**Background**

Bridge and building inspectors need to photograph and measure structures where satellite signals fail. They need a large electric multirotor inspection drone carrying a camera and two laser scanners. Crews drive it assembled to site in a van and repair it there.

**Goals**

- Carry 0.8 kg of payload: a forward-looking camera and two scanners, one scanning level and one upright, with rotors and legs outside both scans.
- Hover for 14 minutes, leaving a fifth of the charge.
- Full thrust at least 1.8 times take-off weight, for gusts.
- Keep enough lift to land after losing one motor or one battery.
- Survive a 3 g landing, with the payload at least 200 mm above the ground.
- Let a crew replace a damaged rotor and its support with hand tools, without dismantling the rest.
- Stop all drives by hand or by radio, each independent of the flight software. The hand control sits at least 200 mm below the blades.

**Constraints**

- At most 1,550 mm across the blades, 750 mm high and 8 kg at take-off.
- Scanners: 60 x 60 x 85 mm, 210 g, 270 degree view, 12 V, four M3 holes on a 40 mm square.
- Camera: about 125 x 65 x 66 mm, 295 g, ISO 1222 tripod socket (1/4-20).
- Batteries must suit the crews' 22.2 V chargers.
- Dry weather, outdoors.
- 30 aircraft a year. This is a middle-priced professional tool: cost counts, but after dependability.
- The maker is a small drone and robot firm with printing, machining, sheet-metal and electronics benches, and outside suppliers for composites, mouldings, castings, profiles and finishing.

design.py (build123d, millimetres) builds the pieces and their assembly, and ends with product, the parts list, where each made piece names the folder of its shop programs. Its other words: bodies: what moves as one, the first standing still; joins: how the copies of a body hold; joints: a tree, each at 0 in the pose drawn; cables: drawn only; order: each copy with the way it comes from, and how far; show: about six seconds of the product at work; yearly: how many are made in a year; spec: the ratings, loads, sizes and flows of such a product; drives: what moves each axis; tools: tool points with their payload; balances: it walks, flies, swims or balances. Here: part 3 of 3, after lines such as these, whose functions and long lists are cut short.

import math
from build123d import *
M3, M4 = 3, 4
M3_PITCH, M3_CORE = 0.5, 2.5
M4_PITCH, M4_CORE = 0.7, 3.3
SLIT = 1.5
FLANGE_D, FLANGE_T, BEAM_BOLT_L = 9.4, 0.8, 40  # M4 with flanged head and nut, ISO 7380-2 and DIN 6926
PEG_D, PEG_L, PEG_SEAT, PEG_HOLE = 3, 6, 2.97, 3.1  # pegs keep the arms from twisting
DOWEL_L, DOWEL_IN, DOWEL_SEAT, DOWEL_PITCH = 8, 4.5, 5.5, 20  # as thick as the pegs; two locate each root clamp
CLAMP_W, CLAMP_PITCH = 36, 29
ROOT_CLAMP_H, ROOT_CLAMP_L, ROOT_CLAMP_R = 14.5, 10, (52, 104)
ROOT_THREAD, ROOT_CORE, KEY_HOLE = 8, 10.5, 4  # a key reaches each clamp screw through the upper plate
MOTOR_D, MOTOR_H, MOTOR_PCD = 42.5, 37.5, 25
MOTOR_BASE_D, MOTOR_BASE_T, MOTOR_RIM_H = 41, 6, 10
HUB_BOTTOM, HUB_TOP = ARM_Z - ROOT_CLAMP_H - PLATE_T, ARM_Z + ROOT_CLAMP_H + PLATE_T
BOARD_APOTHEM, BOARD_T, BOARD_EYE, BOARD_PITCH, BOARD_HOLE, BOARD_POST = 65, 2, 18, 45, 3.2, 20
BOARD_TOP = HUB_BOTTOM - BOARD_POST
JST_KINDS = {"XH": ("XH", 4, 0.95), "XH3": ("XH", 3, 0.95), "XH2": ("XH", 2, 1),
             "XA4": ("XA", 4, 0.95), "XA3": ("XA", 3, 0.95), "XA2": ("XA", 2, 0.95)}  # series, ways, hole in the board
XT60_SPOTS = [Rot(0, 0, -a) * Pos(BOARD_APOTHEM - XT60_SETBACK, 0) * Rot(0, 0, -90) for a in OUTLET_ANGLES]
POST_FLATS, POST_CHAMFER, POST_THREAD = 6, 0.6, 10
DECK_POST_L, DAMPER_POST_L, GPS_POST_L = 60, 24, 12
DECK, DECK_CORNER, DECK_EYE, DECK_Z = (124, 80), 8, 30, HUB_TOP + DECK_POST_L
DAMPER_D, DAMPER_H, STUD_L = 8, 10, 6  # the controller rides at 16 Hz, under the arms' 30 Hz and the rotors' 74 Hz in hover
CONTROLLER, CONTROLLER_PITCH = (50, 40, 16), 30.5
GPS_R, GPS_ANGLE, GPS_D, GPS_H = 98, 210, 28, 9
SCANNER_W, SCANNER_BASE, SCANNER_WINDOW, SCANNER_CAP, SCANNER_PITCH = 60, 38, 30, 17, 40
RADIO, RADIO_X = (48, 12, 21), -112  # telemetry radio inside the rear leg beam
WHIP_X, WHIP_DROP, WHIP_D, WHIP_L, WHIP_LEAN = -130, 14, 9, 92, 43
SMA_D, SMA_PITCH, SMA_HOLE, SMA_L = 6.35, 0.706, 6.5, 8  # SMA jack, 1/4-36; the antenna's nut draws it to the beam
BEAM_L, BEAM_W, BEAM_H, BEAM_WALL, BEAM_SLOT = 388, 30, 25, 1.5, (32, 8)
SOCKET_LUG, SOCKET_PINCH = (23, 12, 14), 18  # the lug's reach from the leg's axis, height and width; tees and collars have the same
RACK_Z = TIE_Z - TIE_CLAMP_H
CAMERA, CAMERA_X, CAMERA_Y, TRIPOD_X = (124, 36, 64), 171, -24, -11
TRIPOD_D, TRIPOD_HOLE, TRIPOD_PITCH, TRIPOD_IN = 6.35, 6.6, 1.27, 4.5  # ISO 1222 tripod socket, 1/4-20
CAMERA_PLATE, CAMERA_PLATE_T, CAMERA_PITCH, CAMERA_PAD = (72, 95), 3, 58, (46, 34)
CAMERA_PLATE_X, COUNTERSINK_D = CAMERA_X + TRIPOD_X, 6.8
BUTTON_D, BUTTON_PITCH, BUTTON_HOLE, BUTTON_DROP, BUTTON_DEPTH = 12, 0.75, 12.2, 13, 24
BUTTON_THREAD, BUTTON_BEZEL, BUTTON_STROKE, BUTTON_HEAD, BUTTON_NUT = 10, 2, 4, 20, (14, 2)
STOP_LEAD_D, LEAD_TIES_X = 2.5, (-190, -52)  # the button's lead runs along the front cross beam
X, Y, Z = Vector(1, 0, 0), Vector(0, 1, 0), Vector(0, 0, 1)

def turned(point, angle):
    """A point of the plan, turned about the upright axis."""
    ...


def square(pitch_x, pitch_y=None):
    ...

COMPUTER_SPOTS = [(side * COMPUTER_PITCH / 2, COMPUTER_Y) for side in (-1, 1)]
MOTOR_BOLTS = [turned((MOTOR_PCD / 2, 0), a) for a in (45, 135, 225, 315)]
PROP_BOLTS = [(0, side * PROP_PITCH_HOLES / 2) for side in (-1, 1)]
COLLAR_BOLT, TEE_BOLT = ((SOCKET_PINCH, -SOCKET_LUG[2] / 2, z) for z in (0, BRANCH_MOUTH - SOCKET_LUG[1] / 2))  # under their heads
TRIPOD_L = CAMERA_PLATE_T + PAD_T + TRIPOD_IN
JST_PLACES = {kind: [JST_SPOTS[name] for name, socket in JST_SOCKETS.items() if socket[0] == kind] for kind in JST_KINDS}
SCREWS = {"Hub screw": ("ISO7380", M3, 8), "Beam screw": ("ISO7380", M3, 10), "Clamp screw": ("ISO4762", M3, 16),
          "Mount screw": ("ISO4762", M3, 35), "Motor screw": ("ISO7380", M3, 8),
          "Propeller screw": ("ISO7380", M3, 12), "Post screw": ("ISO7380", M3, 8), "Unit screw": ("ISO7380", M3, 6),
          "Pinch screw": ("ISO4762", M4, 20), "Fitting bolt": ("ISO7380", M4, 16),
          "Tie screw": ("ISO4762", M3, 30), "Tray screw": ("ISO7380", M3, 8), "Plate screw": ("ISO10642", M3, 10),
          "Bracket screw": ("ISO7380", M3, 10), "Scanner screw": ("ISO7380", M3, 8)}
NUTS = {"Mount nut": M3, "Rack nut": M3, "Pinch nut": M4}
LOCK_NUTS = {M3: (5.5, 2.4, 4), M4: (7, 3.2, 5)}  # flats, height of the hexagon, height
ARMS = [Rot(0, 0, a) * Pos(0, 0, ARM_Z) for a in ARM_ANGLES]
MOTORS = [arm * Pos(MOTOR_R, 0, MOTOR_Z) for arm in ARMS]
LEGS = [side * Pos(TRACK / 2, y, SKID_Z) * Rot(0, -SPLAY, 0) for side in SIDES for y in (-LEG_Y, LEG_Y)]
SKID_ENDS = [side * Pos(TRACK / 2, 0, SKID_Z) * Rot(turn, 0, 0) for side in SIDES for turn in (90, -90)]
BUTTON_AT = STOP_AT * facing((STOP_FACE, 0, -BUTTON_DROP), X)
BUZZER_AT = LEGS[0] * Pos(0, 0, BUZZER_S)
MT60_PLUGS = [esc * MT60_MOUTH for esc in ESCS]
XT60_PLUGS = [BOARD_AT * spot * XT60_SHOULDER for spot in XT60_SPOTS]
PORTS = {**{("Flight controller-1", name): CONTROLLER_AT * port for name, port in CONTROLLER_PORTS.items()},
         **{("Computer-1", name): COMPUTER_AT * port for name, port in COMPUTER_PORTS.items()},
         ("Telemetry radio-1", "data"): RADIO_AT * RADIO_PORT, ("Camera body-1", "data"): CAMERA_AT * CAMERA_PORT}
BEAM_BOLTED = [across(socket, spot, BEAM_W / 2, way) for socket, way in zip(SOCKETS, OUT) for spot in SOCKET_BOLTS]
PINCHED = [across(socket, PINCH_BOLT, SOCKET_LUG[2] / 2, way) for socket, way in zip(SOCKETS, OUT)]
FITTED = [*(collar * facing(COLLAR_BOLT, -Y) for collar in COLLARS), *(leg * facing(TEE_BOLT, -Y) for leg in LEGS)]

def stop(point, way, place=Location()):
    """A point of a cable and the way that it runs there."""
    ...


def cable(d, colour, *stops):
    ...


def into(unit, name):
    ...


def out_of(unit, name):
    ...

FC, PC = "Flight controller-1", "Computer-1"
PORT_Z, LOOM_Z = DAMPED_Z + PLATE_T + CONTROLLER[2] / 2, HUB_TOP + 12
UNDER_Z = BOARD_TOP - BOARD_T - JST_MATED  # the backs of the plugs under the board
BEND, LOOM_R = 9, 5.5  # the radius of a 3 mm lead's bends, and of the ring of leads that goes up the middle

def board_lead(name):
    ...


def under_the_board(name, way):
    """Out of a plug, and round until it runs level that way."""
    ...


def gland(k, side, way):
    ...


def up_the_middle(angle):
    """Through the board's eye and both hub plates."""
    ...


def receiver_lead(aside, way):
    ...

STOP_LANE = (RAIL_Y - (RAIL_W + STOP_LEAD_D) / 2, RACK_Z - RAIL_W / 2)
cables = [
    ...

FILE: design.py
    cable(STOP_LEAD_D, "grey", board_lead("stop"), stop((-30, 28, 385), (-0.45, 0.1, -0.9)), stop((LEAD_TIES_X[1] + 12, STOP_LANE[0], STOP_LANE[1] + 10), -Z),
          stop((LEAD_TIES_X[1] + 2, *STOP_LANE), -X), stop((LEAD_TIES_X[0] - 2, *STOP_LANE), -X), stop((0, 0, -BUTTON_DEPTH), Z, BUTTON_AT)),
    cable(2, "black", *under_the_board("kill", (1, -0.3, 0)), stop((120, -42, BOARD_TOP - 10), (1, -0.2, 0.5)), stop((158, -58, HUB_BOTTOM), (0.5, -0.8, 0.3)), receiver_lead(8, -1)),
    cable(3, "black", gland(0, 1, 1), stop((10, -55, DECK_Z), -Z), stop((13, -52, LOOM_Z + 14), -Z), stop((14, -38, LOOM_Z), Y),
          stop((22, 48, LOOM_Z), Y), into(PC, "top scanner")),
    cable(3, "black", gland(1, 1, 1), stop((-33, -10, 350), (0.1, 0, 1)), stop((-28, -2, 400), (0.4, 0.2, 0.9)), *up_the_middle(140),
          stop((-8, 13, LOOM_Z), (-0.4, 1, 0)), stop((-22, 48, LOOM_Z), Y), into(PC, "lower scanner")),
    cable(3, "black", out_of("Camera body-1", "data"), stop((86, -22, 378), (-0.6, 0.1, 0.8)), stop((35, -2, 412), (-0.8, 0.3, 0.45)),
          *up_the_middle(50), stop((3, 14, LOOM_Z), Y), stop((0, 48, LOOM_Z), Y), into(PC, "camera")),
    cable(2.5, "grey", out_of("Telemetry radio-1", "data"), stop((-58, -88, BOARD_TOP - 11), (0.6, 0.6, -0.5)), stop((-8, -11, UNDER_Z - BEND), (0.7, 0.7, 0)),
          *up_the_middle(260), stop((-5, -20, PORT_Z - 25), (-0.3, -1, 0)), stop((-14, -38, PORT_Z - 12), Z), into(FC, "telemetry")),
    cable(2.5, "black", out_of(FC, "computer"), stop((12.5, 42, PORT_Z - 16), (0, 0.3, -1)), into(PC, "controller")),
    cable(2.5, "black", stop((*turned((GPS_R - GPS_D / 2, 0), GPS_ANGLE), HUB_TOP + GPS_POST_L + 3), (*turned((-1, 0), GPS_ANGLE), 0)),
          stop((-63, -17, PORT_Z - 12), (0, 0.7, 0.7)), stop((-46, 0, PORT_Z), X), into(FC, "gps")),
    cable(2, "black", receiver_lead(-8, 1), stop((130, -50, HUB_TOP), (-0.6, 0.2, 0.7)),
          stop((90, -47, HUB_TOP + 14), (-1, 0, 0.2)), stop((30, -46, PORT_Z - 4), (-1, 0.1, 0.3)), into(FC, "receiver")),
]


# Pieces

def made(folder, material, finish, **more):
    return {"folder": folder, "material": material, "finish": finish, **more}


def bought(name, material, finish, grams, **more):
    return {"bought": name, "material": material, "finish": finish, "grams": grams, **more}


def tapped(spots, start, end, d=M3, pitch=M3_PITCH, male=False):
    return [{"male": male, "d": d, "pitch": pitch, "from": [*spot, start], "to": [*spot, end]} for spot in spots]


def post_threads(length):
    if length < 2 * POST_THREAD:
        return tapped(CENTRE, 0, length)
    return tapped(CENTRE, 0, POST_THREAD) + tapped(CENTRE, length, length - POST_THREAD)


def thread(start, way, depth, d=M3, pitch=M3_PITCH):
    return {"male": False, "d": d, "pitch": pitch, "from": list(start), "to": list(Vector(*start) + way * depth)}


def lug_thread(head):
    """In the jaw beyond the slit."""
    return [thread((head[0], SLIT / 2, head[2]), Y, (SOCKET_LUG[2] - SLIT) / 2, M4, M4_PITCH)]


CENTRE = [(0, 0)]
ROOT_THREADS = [*(thread((-CLAMP_PITCH / 2, side * ROOT_CLAMP_H, 0), Y * -side, ROOT_THREAD) for side in (-1, 1)),
                thread((CLAMP_PITCH / 2, -ROOT_CLAMP_H, 0), Y, ROOT_CLAMP_H - SLIT / 2)]
AL, AL_TUBE, AL_PROFILE, AL_SHEET = "aluminium 6061-T6", "aluminium 7075-T6", "aluminium 6063-T6", "aluminium 5052-H32"
BLACK, BRIGHT, CARBON = "black anodised", "aluminium", "#3b383f anodised"
MOTOR = "brushless outrunner motor 3520, 320 KV, 6S, 22 A, N42SH magnets, sensorless, shaft 4"
DRIVER = "three-phase brushless speed controller 30 A, 6S, sensorless, sleeved, with MT60 socket"
SCANNER = "scanning laser rangefinder, 270 deg, 30 m, 12 V 0.7 A, USB"
PACK = "lithium polymer pack 6S, 22.2 V, 6.5 Ah, 15 C, 30 C in bursts, with balance lead"
COMPACT = "compact camera with a wide lens and its own cell, USB remote"
ARMING = "latching stop button 12 mm, mushroom head, twist release, two break contacts 1 A, with nut"
SMA_SPOT = [WHIP_X - RADIO_X, -RADIO[1] / 2, BEAM_WALL - WHIP_DROP]

pieces = {
    "Lower hub plate": made("lower_hub_plate", AL, BLACK),
    "Upper hub plate": made("upper_hub_plate", AL, BLACK),
    "Root clamp": made("root_clamp", AL, BRIGHT, threads=ROOT_THREADS),
    "Arm": made("arm", AL_TUBE, CARBON),
    "Arm bush": made("arm_bush", AL, BRIGHT),
    "Motor clamp": made("motor_clamp", AL, BLACK),
    "Motor plate": made("motor_plate", AL, BLACK),
    "Propeller cap": made("propeller_cap", AL, BRIGHT),
    "Controller pad": made("controller_pad", "silicone", "grey rubber"),
    "Distribution board": made("distribution_board", "FR4", "black"),
    "Deck post": made("deck_post", AL, BRIGHT, threads=post_threads(DECK_POST_L)),
    "Damper post": made("damper_post", AL, BRIGHT, threads=post_threads(DAMPER_POST_L)),
    "Antenna post": made("antenna_post", AL, BRIGHT, threads=post_threads(GPS_POST_L)),
    "Damped plate": made("damped_plate", AL, BLACK),
    "Deck": made("deck", AL, BRIGHT),
    "Leg beam": made("leg_beam", AL_PROFILE, BRIGHT),
    "Leg socket": made("leg_socket", AL, BRIGHT),
    "Leg": made("leg", AL_TUBE, CARBON),
    "Brace collar": made("brace_collar", AL, BRIGHT, threads=lug_thread(COLLAR_BOLT)),
    "Tie": made("tie", AL, BRIGHT),
    "Skid tee": made("skid_tee", AL, BRIGHT, threads=lug_thread(TEE_BOLT)),
    "Skid": made("skid", AL_TUBE, CARBON),
    "Skid sleeve": made("skid_sleeve", "foam", "#45424a foam"),
    "Skid cap": made("skid_cap", AL, BRIGHT),
    "Tie clamp": made("tie_clamp", AL, BRIGHT),
    "Cross beam": made("cross_beam", AL_PROFILE, BRIGHT),
    "Battery tray": made("battery_tray", AL, BLACK),
    "Battery pad": made("battery_pad", "rubber EPDM", "black rubber"),
    "Scanner bracket": made("scanner_bracket", AL_SHEET, BRIGHT),
    "Stop bracket": made("stop_bracket", AL_SHEET, BRIGHT),
    "Camera plate": made("camera_plate", AL, BRIGHT),
    "Camera pad": made("camera_pad", "rubber EPDM", "black rubber"),
    "Motor base": bought(MOTOR, "aluminium 7075", BLACK, 18, threads=tapped(MOTOR_BOLTS, 0, MOTOR_BASE_T)),
    "Motor stator": bought(MOTOR, "electrical steel", "steel", 48),
    "Motor windings": bought(MOTOR, "copper", "copper", 30),
    "Lead guard": bought(MOTOR, "silicone", "black rubber", 0.2),
    "Motor bearing": bought(MOTOR, "bearing steel", "steel", 1.7),
    "Motor bell": bought(MOTOR, "aluminium and steel, with neodymium magnets", BLACK, 52, threads=tapped(PROP_BOLTS, MOTOR_H, MOTOR_H - 7)),
    "Motor shaft": bought(MOTOR, "hardened steel", "steel", 4.3),
    "Motor circlip": bought(MOTOR, "spring steel", "blackened steel", 0.1),
    "Clockwise propeller": bought("carbon propeller 15 x 5.5 inch, clockwise", "carbon fibre", "#2b2b2e plastic", 22),
    "Anticlockwise propeller": bought("carbon propeller 15 x 5.5 inch, anticlockwise", "carbon fibre", "#2b2b2e plastic", 22),
    "Speed controller": bought(DRIVER, "FR4", "black plastic", 26),
    "Phase socket": bought(DRIVER, "pa66 and brass", "black plastic", 3),
    "Controller tie": bought("cable tie 3.6 x 140, nylon, 180 N", "pa66", "black plastic", 0.6, flexible=True),
    "Buzzer tie": bought("cable tie 3.6 x 140, nylon, 180 N", "pa66", "white plastic", 0.7, flexible=True),
    "Receiver tie": bought("cable tie 2.5 x 160, nylon, 80 N", "pa66", "white plastic", 0.4, flexible=True),
    "Pigtail tie": bought("cable tie 2.5 x 100, nylon, 80 N", "pa66", "black plastic", 0.2, flexible=True),
    "Lead tie": bought("cable tie 2.5 x 100, nylon, 80 N", "pa66", "white plastic", 0.3, flexible=True),
    "Grommet": bought("rubber grommet for a 25 mm hole, 25 x 19, 2 mm panel", "rubber", "black rubber", 3, flexible=True),
    "Lead grommet": bought("rubber grommet for an 18 mm hole, 18 x 14, 2 mm panel", "rubber", "black rubber", 1.4, flexible=True),
    "Edge guard": bought("rubber edge trim for 2 mm sheet, 6 x 4, cut to 12", "rubber", "black rubber", 0.2),
    "Phase connector": bought("MT60 three-pole cable plug, keyed, 30 A, 60 A peak", "pa66 and brass", "black plastic", 3),
    "Tip liner": bought("silicone tube 18 x 16, cut to 10", "silicone", "light grey rubber", 0.5),
    "Root liner": bought("silicone tube 21 x 19, cut to 5 and slit", "silicone", "light grey rubber", 0.4),
    "Board post": bought("nylon hexagon standoff M3 x 20, female-female", "pa66", "white plastic", 0.5,
                         threads=tapped(CENTRE, 0, 8) + tapped(CENTRE, BOARD_POST, BOARD_POST - 8)),
    "XT60 socket": bought("XT60PW-F board socket, 30 A, 60 A peak", "pa66 and brass", "black plastic", 4),
    "XT60 plug": bought("XT60U-M cable plug, 30 A, 60 A peak", "pa66 and brass", "black plastic", 4),
    "XH socket": bought("JST XH header, 4 ways, 3 A", "pa66 and brass", "white plastic", 0.4),
    "XH plug": bought("JST XH plug, 4 ways, 3 A", "pa66 and brass", "white plastic", 0.3),
    "XH3 socket": bought("JST XH header, 3 ways, 3 A", "pa66 and brass", "white plastic", 0.3),
    "XH3 plug": bought("JST XH plug, 3 ways, 3 A", "pa66 and brass", "white plastic", 0.25),
    "XH2 socket": bought("JST XH header, 2 ways, 3 A", "pa66 and brass", "white plastic", 0.25),
    "XH2 plug": bought("JST XH plug, 2 ways, 3 A", "pa66 and brass", "white plastic", 0.2),
    "XA4 socket": bought("JST XA header, 4 ways, 3 A", "pa66 and brass", "white plastic", 0.5),
    "XA4 plug": bought("JST XA latching plug, 4 ways, 3 A", "pa66 and brass", "white plastic", 0.4),
    "XA3 socket": bought("JST XA header, 3 ways, 3 A", "pa66 and brass", "white plastic", 0.4),
    "XA3 plug": bought("JST XA latching plug, 3 ways, 3 A", "pa66 and brass", "white plastic", 0.3),
    "XA2 socket": bought("JST XA header, 2 ways, 3 A", "pa66 and brass", "white plastic", 0.3),
    "XA2 plug": bought("JST XA latching plug, 2 ways, 3 A", "pa66 and brass", "white plastic", 0.25),
    "Signal plug": bought("keyed signal plug, 1.25 mm pitch, 1 A a contact", "pa66 and brass", "black plastic", 0.2),
    "Inline connector": bought("AS150 inline anti-spark battery connector pair, one pole, 80 A, 150 A peak", "pa66 and brass", "red plastic", 14),
    "Return connector": bought("XT150 inline battery connector pair, one pole, 80 A, 150 A peak", "pa66 and brass", "black plastic", 12),
    "Scanner coupling": bought("keyed inline cable connector pair, two poles, 3 A", "pa66 and brass", "light grey plastic", 4),
    "Damper": bought("silicone gel vibration mount 8 x 10 M3, 0.15 N/mm, stud 6 mm and tapped hole", "silicone and steel", "black rubber", 1.5,
                     threads=tapped(CENTRE, 0, -STUD_L, male=True) + tapped(CENTRE, DAMPER_H, DAMPER_H - 4.5)),
    "Flight controller": bought("flight controller with gyroscopes, accelerometers, compass and barometer, two supply inputs, 5 V 0.5 A", "aluminium", "#e8804a paint", 38,
                                threads=tapped(square(CONTROLLER_PITCH), 0, 5)),
    "Computer": bought("cased single-board computer, 5 V 1.5 A", "aluminium", BLACK, 60, threads=tapped([(x, 0) for x, y in COMPUTER_SPOTS], 0, 5)),
    "Satellite antenna": bought("GNSS receiver with patch antenna, 5 V, stud M3", "ABS", "white plastic", 12, threads=tapped(CENTRE, 0, -STUD_L, male=True)),
    "Arming button": bought(ARMING, "nickel brass", "nickel", 7, threads=tapped(CENTRE, 0, -BUTTON_THREAD, BUTTON_D, BUTTON_PITCH, male=True)),
    "Button head": bought(ARMING, "PC", "red plastic", 2),
    "Button nut": bought(ARMING, "nickel brass", "nickel", 1, threads=tapped(CENTRE, 0, BUTTON_NUT[1], BUTTON_D, BUTTON_PITCH)),
    "Telemetry radio": bought("telemetry radio 920 MHz, 5 V, SMA jack", "aluminium", BLACK, 16,
                              threads=[{"male": True, "d": SMA_D, "pitch": SMA_PITCH, "from": SMA_SPOT, "to": list(Vector(*SMA_SPOT) - Y * SMA_L)}]),
    "Whip antenna": bought("folding whip antenna 920 MHz, SMA", "TPE and brass", "black plastic", 9, threads=tapped(CENTRE, 0, SMA_L - 1, SMA_D, SMA_PITCH)),
    "Receiver": bought("radio control receiver 2.4 GHz with stub aerial and a switched output, 5 V", "ABS", "light grey plastic", 7),
    "Buzzer": bought("low-voltage alarm buzzer for 6S packs", "ABS", "white plastic", 8),
    "Scanner base": bought(SCANNER, "aluminium and PC", "#3a3942 plastic", 150, threads=tapped(square(SCANNER_PITCH), 0, 6)),
    "Scanner window": bought(SCANNER, "PC", "#3d0a18 plastic", 35),
    "Scanner cap": bought(SCANNER, "PC", "#3a3942 plastic", 25),
    "Battery": bought(PACK, "lithium polymer cells", "#26262c plastic", 812.5),
    "Balance plug": bought(PACK, "pa66", "white plastic", 1),
    "Battery strap": bought("hook-and-loop battery strap 20 x 250", "fabric", "black fabric", 5, flexible=True),
    "Camera body": bought(COMPACT, "PC", "white plastic", 260, threads=tapped([(TRIPOD_X, 0)], 0, 7, TRIPOD_D, TRIPOD_PITCH)),
    "Camera screen": bought(COMPACT, "glass", "#1c1c2c plastic", 15),
    "Camera lens": bought(COMPACT, "glass", "#1c1c2c plastic", 20),
    "Tripod screw": bought(f"hexagon socket camera screw 1/4-20 x {TRIPOD_L}, with nylon locking patch", "stainless steel 304", "stainless steel", 4.5,
                           threads=tapped(CENTRE, 0, -TRIPOD_L, TRIPOD_D, TRIPOD_PITCH, male=True)),

    "Beam bolt": bought(f"flanged button head screw M4 x {BEAM_BOLT_L}, ISO 7380-2", "stainless steel 304", "stainless steel", 4.3,
                        threads=tapped(CENTRE, 0, -BEAM_BOLT_L, M4, M4_PITCH, male=True)),
    "Beam nut": bought("flanged nylon-insert lock nut M4, DIN 6926", "stainless steel 304", "stainless steel", 1.4,
                       threads=tapped(CENTRE, 0, FLANGE_T + LOCK_NUTS[M4][2], M4, M4_PITCH)),
    "Peg": {"bought": f"ISO2338 {PEG_D}x{PEG_L}"},
    "Dowel": {"bought": f"ISO2338 {PEG_D}x{DOWEL_L}"},
    **{name: {"bought": f"{standard} M{d}x{length}", "finish": "stainless steel"} for name, (standard, d, length) in SCREWS.items()},
    **{name: {"bought": f"ISO10511 M{d}", "finish": "stainless steel"} for name, d in NUTS.items()},
}


# Joins and order of assembly

def some(piece, first, count=1):
    return [f"{piece}-{k}" for k in range(first, first + count)]


def nth(piece, k, count):
    """The k-th set of count copies."""
    return some(piece, (k - 1) * count + 1, count)


def way_of(place, way=Z):
    return [round(v, 4) for v in (place * Pos(way)).position - place.position]


def put(copies, way=None, travel=60):
    copies = [copies] if isinstance(copies, str) else copies
    return {"put": copies} if way is None else {"put": copies, "from": list(way), "travel": travel}


def group(name, *steps):
    return {"group": name, "steps": list(steps)}


def bolted(bolt, lock, k, places):
    head, far = places[k - 1]
    return [put(f"{bolt}-{k}", way_of(head)), put(f"{lock}-{k}", way_of(far), 20)]


def propeller(k):
    return f"Clockwise propeller-{(k + 1) // 2}" if k % 2 else f"Anticlockwise propeller-{k // 2}"


TWELVE, SIX, FOUR, TWO = range(1, 13), range(1, 7), range(1, 5), range(1, 3)
ON_BOARD = [(kind, k) for kind, spots in (("XT60", XT60_SPOTS), *JST_PLACES.items()) for k in range(1, len(spots) + 1)]
PLUGGED = [(f"Signal plug-{k}", unit, place) for k, ((unit, name), place) in enumerate(PORTS.items(), 1)]

joins = [
    *([f"Peg-{k}", f"Root clamp-{k}", "press"] for k in SIX),
    *([dowel, f"Root clamp-{k}", "press"] for k in TWELVE for dowel in nth("Dowel", k, 2)),
    *([f"Root clamp-{k}", f"Arm-{(k - 1) % 6 + 1}", "clamp"] for k in TWELVE),
    *([f"Peg-{k + 6}", f"Motor clamp-{k + 6}", "press"] for k in SIX),
    *([f"Arm bush-{k}", f"Arm-{k}", "glue"] for k in SIX),
    *([f"Tip liner-{k}", f"Arm bush-{k}", "press"] for k in SIX),
    *([f"Root liner-{k}", f"Arm-{k}", "glue"] for k in SIX),  # with neutral-curing silicone adhesive
    ["Edge guard-1", "Lower hub plate-1", "glue"], ["Edge guard-2", "Upper hub plate-1", "glue"],
    *([f"Controller pad-{k}", "Lower hub plate-1", "glue"] for k in SIX),  # with neutral-curing silicone adhesive
    *([f"Controller tie-{k}", other, "tie"] for k in SIX for other in (f"Speed controller-{k}", "Lower hub plate-1")),
    *([f"{kind} socket-{k}", "Distribution board-1", "solder"] for kind, k in ON_BOARD),
    # Plugs hold by their sprung contacts and latches, and pull out by hand
    *([f"{kind} plug-{k}", f"{kind} socket-{k}", "press"] for kind, k in ON_BOARD),
    *([f"Phase connector-{k}", f"Phase socket-{k}", "press"] for k in SIX),
    *([name, unit, "press"] for name, unit, place in PLUGGED), ["XH2 plug-2", PC, "press"],
    ["Receiver-1", "Leg beam-1", "glue"],  # double-sided foam tape, its thickness left out
    ["Telemetry radio-1", "Leg beam-1", "glue"],  # the same tape
    ["Buzzer tie-1", "Buzzer-1", "tie"], ["Buzzer tie-1", "Leg-1", "tie"],
    ["Receiver tie-1", "Receiver-1", "tie"], ["Receiver tie-1", "Leg beam-1", "tie"],
    *([f"{tie}-{k}", beam, "tie"] for k in TWO for tie, beam in (("Lead tie", "Cross beam-2"), ("Pigtail tie", "Leg beam-1"))),
    *([f"{fitting}-{k}", f"Leg-{k}", "clamp"] for k in FOUR for fitting in ("Leg socket", "Brace collar", "Skid tee")),
    *([f"{fitting}-{k}", f"{tube}-{(k + 1) // 2}", "glue"] for k in FOUR for fitting, tube in (("Brace collar", "Tie"), ("Skid tee", "Skid"))),  # epoxy, cured with the legs in
    *([f"Skid sleeve-{k}", f"Skid-{(k + 1) // 2}", "press"] for k in FOUR),
    *([f"Skid cap-{k}", f"Skid-{(k + 1) // 2}", "glue"] for k in FOUR),
    *([f"Battery pad-{k}", f"Battery tray-{k}", "glue"] for k in TWO),
    *([f"Battery strap-{k}", f"{other}-{(k + 1) // 2}", "tie"] for k in FOUR for other in ("Battery", "Battery tray")),  # hook and loop
    *([dowel, "Camera plate-1", "press"] for dowel in some("Dowel", 25, 2)),
    ["Camera pad-1", "Camera plate-1", "glue"], ["Camera screen-1", "Camera body-1", "glue"], ["Camera lens-1", "Camera body-1", "glue"],
]


def arm_steps(k):
    motor = [f"Motor {part}-{k}" for part in ("base", "stator", "windings", "bell", "shaft", "circlip")] + nth("Motor bearing", k, 2) + [f"Lead guard-{k}"]
    return [
        group(f"motor {k}", put(f"Motor plate-{k}"), put(motor, Z), put(nth("Motor screw", k, 4), -Z)),
        group(f"tip clamp {k}", put(f"Motor clamp-{k + 6}"), put(f"Peg-{k + 6}", Z)),
        group(f"arm {k}", put(f"Arm-{k}"), put(f"Arm bush-{k}", way_of(ARMS[k - 1], X)), put(f"Tip liner-{k}", way_of(ARMS[k - 1], X)),
              put(f"Root liner-{k}", way_of(ARMS[k - 1], -X)), put(f"@tip clamp {k}", Z), put(f"Motor clamp-{k}", -Z),
              put(f"@motor {k}", Z), put(nth("Mount screw", k, 4), Z, 90), put(nth("Mount nut", k, 4), -Z)),
    ]


def clamp_steps(k):
    """A root clamp with its dowels; an inner one has a peg too."""
    return group(f"root clamp {k}", put(f"Root clamp-{k}"), put(nth("Dowel", k, 2) + [f"Peg-{k}"] * (k in SIX), -Z, 20))


def gear_steps(side):
    """One side of the landing gear, built round its tie."""
    legs = [2 * side - 1, 2 * side]
    up = way_of(LEGS[legs[0] - 1])
    ends = {k: way_of(SKID_ENDS[k - 1]) for k in legs}
    return [
        group(f"skid {side}", put(f"Skid-{side}"),
              *(put(f"{piece}-{k}", ends[k], 170) for piece in ("Skid tee", "Skid sleeve", "Skid cap") for k in legs)),
        group(f"gear {side}", put(f"Tie-{side}"), *(put(f"Brace collar-{k}", ends[k]) for k in legs), put(nth("Leg", side, 2), up, 380),
              put(f"@skid {side}", [-v for v in up]), put(nth("Leg socket", side, 2), up),
              *(put(f"Fitting bolt-{n}", way_of(FITTED[n - 1])) for k in legs for n in (k, k + 4)),
              *(step for k in legs for step in bolted("Pinch screw", "Pinch nut", k, PINCHED))),
    ]


def scanner(k):
    return [f"Scanner {part}-{k}" for part in ("base", "window", "cap")]


def plugged(unit):
    return [put(name, way_of(place), 10) for name, other, place in PLUGGED if other == unit]


# A motor's plug is threaded down its arm, and goes ahead of the arm through both root clamps, round into the bay and out at the rim.
# To change an arm: pull that plug, slacken two clamp screws through the upper plate, and slide the arm out.
order = [
    *(step for k in SIX for step in arm_steps(k)), *(clamp_steps(k) for k in TWELVE),
    group("lower plate", put("Lower hub plate-1"), put("Edge guard-1", -Y, 15), put(some("Controller pad", 1, 6), Z),
          *(put([f"Speed controller-{k}", f"Phase socket-{k}"], Z) for k in SIX), {"put": some("Controller tie", 1, 6), "in_place": "tied"},
          put(["Grommet-1", *some("Lead grommet", 1, 6)], -Z), put(some("Board post", 1, 4), -Z), put(some("Post screw", 1, 4), Z)),
    group("upper plate", put("Upper hub plate-1"), put(["Grommet-2", *some("Lead grommet", 7, 6)], Z), put("Edge guard-2", -Y, 15),
          put(["Computer-1", "Antenna post-1"], Z), put(some("Unit screw", 1, 3), -Z), put("Satellite antenna-1", Z),
          put([*some("Deck post", 1, 4), *some("Damper post", 1, 4)], Z), put(some("Post screw", 13, 8), -Z)),
    group("board", put("Distribution board-1"), put([f"{kind} socket-{k}" for kind, k in ON_BOARD], -Z)),
    group("controller", put("Damped plate-1"), put(FC, Z), put(some("Unit screw", 4, 4), -Z)),
    group("deck", put("Deck-1"), put(scanner(1), Z), put(some("Unit screw", 12, 4), -Z)),
    *gear_steps(1), *gear_steps(2),
    group("lower scanner", put("Scanner bracket-1"), put(scanner(2), X), put(some("Scanner screw", 1, 2), -X)),
    group("stop", put("Stop bracket-1"), put(["Arming button-1", "Button head-1"], -X), put("Button nut-1", X, 30)),
    group("camera plate", put("Camera plate-1"), put(some("Dowel", 25, 2), Z, 20), put("Camera pad-1", Z)),
    group("rack", put(some("Cross beam", 1, 2)), put(some("Battery tray", 1, 2), Z), put("@camera plate", Z), put("@lower scanner", Z, 100), put("@stop", Z),
          put([*some("Tray screw", 1, 10), *some("Bracket screw", 1, 4), *some("Plate screw", 1, 4)], Z), put(some("Rack nut", 1, 18), -Z),
          put(some("Battery pad", 1, 2), Z), put(["Camera body-1", "Camera screen-1", "Camera lens-1"], Z), put("Tripod screw-1", -Z),
          {"put": some("Lead tie", 1, 2), "in_place": "tied"}, put(some("Tie clamp", 1, 4), Z)),
    put("@lower plate"), *(put(f"@root clamp {k}", Z) for k in TWELVE), put(some("Hub screw", 1, 16), -Z),
    *(step for k in TWO for step in (put(f"Leg beam-{k}", -Z), put(nth("Beam screw", k, 4), -Z))),
    {"put": ["Telemetry radio-1"], "path": [[0, SMA_L + 1, 0], [0, 0, -60]]}, put("Whip antenna-1", -Y),
    put("@gear 1", -Z, 90), put("@gear 2", -Z, 90), *(step for k in range(1, 9) for step in bolted("Beam bolt", "Beam nut", k, BEAM_BOLTED)),
    put("Receiver-1", Z), put("Buzzer-1", way_of(BUZZER_AT, -X), 20), {"put": ["Receiver tie-1", "Buzzer tie-1"], "in_place": "tied"},
    *(step for k in SIX for step in (put(f"@arm {k}", way_of(ARMS[k - 1], X), 80), put([f"Clamp screw-{k}", f"Clamp screw-{k + 6}"], Z),
                                     put(f"Phase connector-{k}", way_of(MT60_PLUGS[k - 1]), 15))),
    put("@upper plate", Z), put(some("Hub screw", 17, 12), Z),
    put("@board", -Z), put(some("Post screw", 5, 4), -Z), {"put": some("Pigtail tie", 1, 2), "in_place": "tied"},
    *(put(f"XT60 plug-{k}", way_of(XT60_PLUGS[k - 1]), 15) for k in SIX),
    {"put": ["@rack"], "path": [[0, 0, -170], [0, -400, 0]]}, put(some("Tie clamp", 5, 4), Z, 30), put(some("Tie screw", 1, 8), Z, 40), put(some("Rack nut", 19, 8), -Z),
    put(some("Damper", 1, 4), Z), put("@controller", Z), put(some("Unit screw", 8, 4), Z), *plugged(FC), put("@deck", Z), put(some("Post screw", 9, 4), Z),
    *plugged(PC), put("XH2 plug-2", -Y, 10), *plugged("Telemetry radio-1"), *plugged("Camera body-1"),
    put([f"{kind} plug-{k}" for kind, k in ON_BOARD if kind in JST_KINDS], -Z, 15), put("Scanner coupling-1", Z, 20),
    *(put([f"Battery-{k}", f"Balance plug-{k}"], -Y, 240) for k in TWO), {"put": some("Battery strap", 1, 4), "in_place": "threaded"},
    put([propeller(k) for k in SIX], Z), put(some("Propeller cap", 1, 6), Z), put(some("Propeller screw", 1, 12), Z),
    # The packs are plugged in last, with the stop button pressed
    put(some("Return connector", 1, 2), -Y), put(some("Inline connector", 1, 2), -Y),
]

FULL_RPM, RATED_NM, PEAK_NM, THRUST_N = 6200, 0.51, 0.66, 23.4  # 0.030 N m/A at 17 A and 22 A; six rotors lift nearly twice the weight
PAYLOAD_KG, LANDING_N = 0.8, 108  # a landing at 3 g, on each skid
SPIN = {f"rotor {k}": -1 if k % 2 else 1 for k in SIX}


def rotors(*turns):
    """Each rotor after so many turns, in its own sense."""
    return {name: 360 * sense * count for (name, sense), count in zip(SPIN.items(), turns)}


product = {
    "name": "Inspection hexacopter",
    "yearly": 30,
    "pieces": pieces,
    "bodies": {"frame": ["Lower hub plate-1"],
               **{f"rotor {k}": [f"Motor bell-{k}", f"Motor shaft-{k}", f"Motor circlip-{k}", propeller(k), f"Propeller cap-{k}", *nth("Propeller screw", k, 2)] for k in SIX}},
    "joins": joins,
    "joints": [{"name": f"rotor {k}", "type": "hinge", "on": "frame", "moves": f"rotor {k}", "at": list(motor.position), "axis": [0, 0, 1]} for k, motor in zip(SIX, MOTORS)],
    "drives": [{"joint": f"rotor {k}", "by": [f"Motor stator-{k}", f"Motor bell-{k}"], "rated": RATED_NM, "peak": PEAK_NM, "speed": 6 * FULL_RPM, "brake": False} for k in SIX],
    "tools": [{"on": "Camera plate-1", "at": [CAMERA_PLATE_X, CAMERA_Y, RACK_Z + CAMERA_PLATE_T], "payload_kg": PAYLOAD_KG}],
    "balances": True,
    "cables": cables,
    "order": order,
    "show": [{"move": rotors(1, 1, 1, 1, 1, 1), "seconds": 1.2},
             {"move": rotors(5, 5, 5, 5, 5, 5), "seconds": 1.8, "steady": True},
             {"move": rotors(9, 9, 9, 8, 8, 8), "seconds": 1.5, "steady": True},
             {"move": rotors(13, 12, 13, 11, 12, 11), "seconds": 1.5, "steady": True}],
    # Power and time are worked out for a hover at the 7.31 kg that it weighs in aluminium with the full payload.
    "spec": {"grams": 6400, "volts": 22.2, "watts": 950, "run_hours": 0.24,
             "loads": [{"on": "Skid-1", "newtons": LANDING_N, "way": [0, 0, 1]},
                       *({"on": f"Motor plate-{k}", "newtons": THRUST_N, "way": [0, 0, 1]} for k in SIX)]},
}
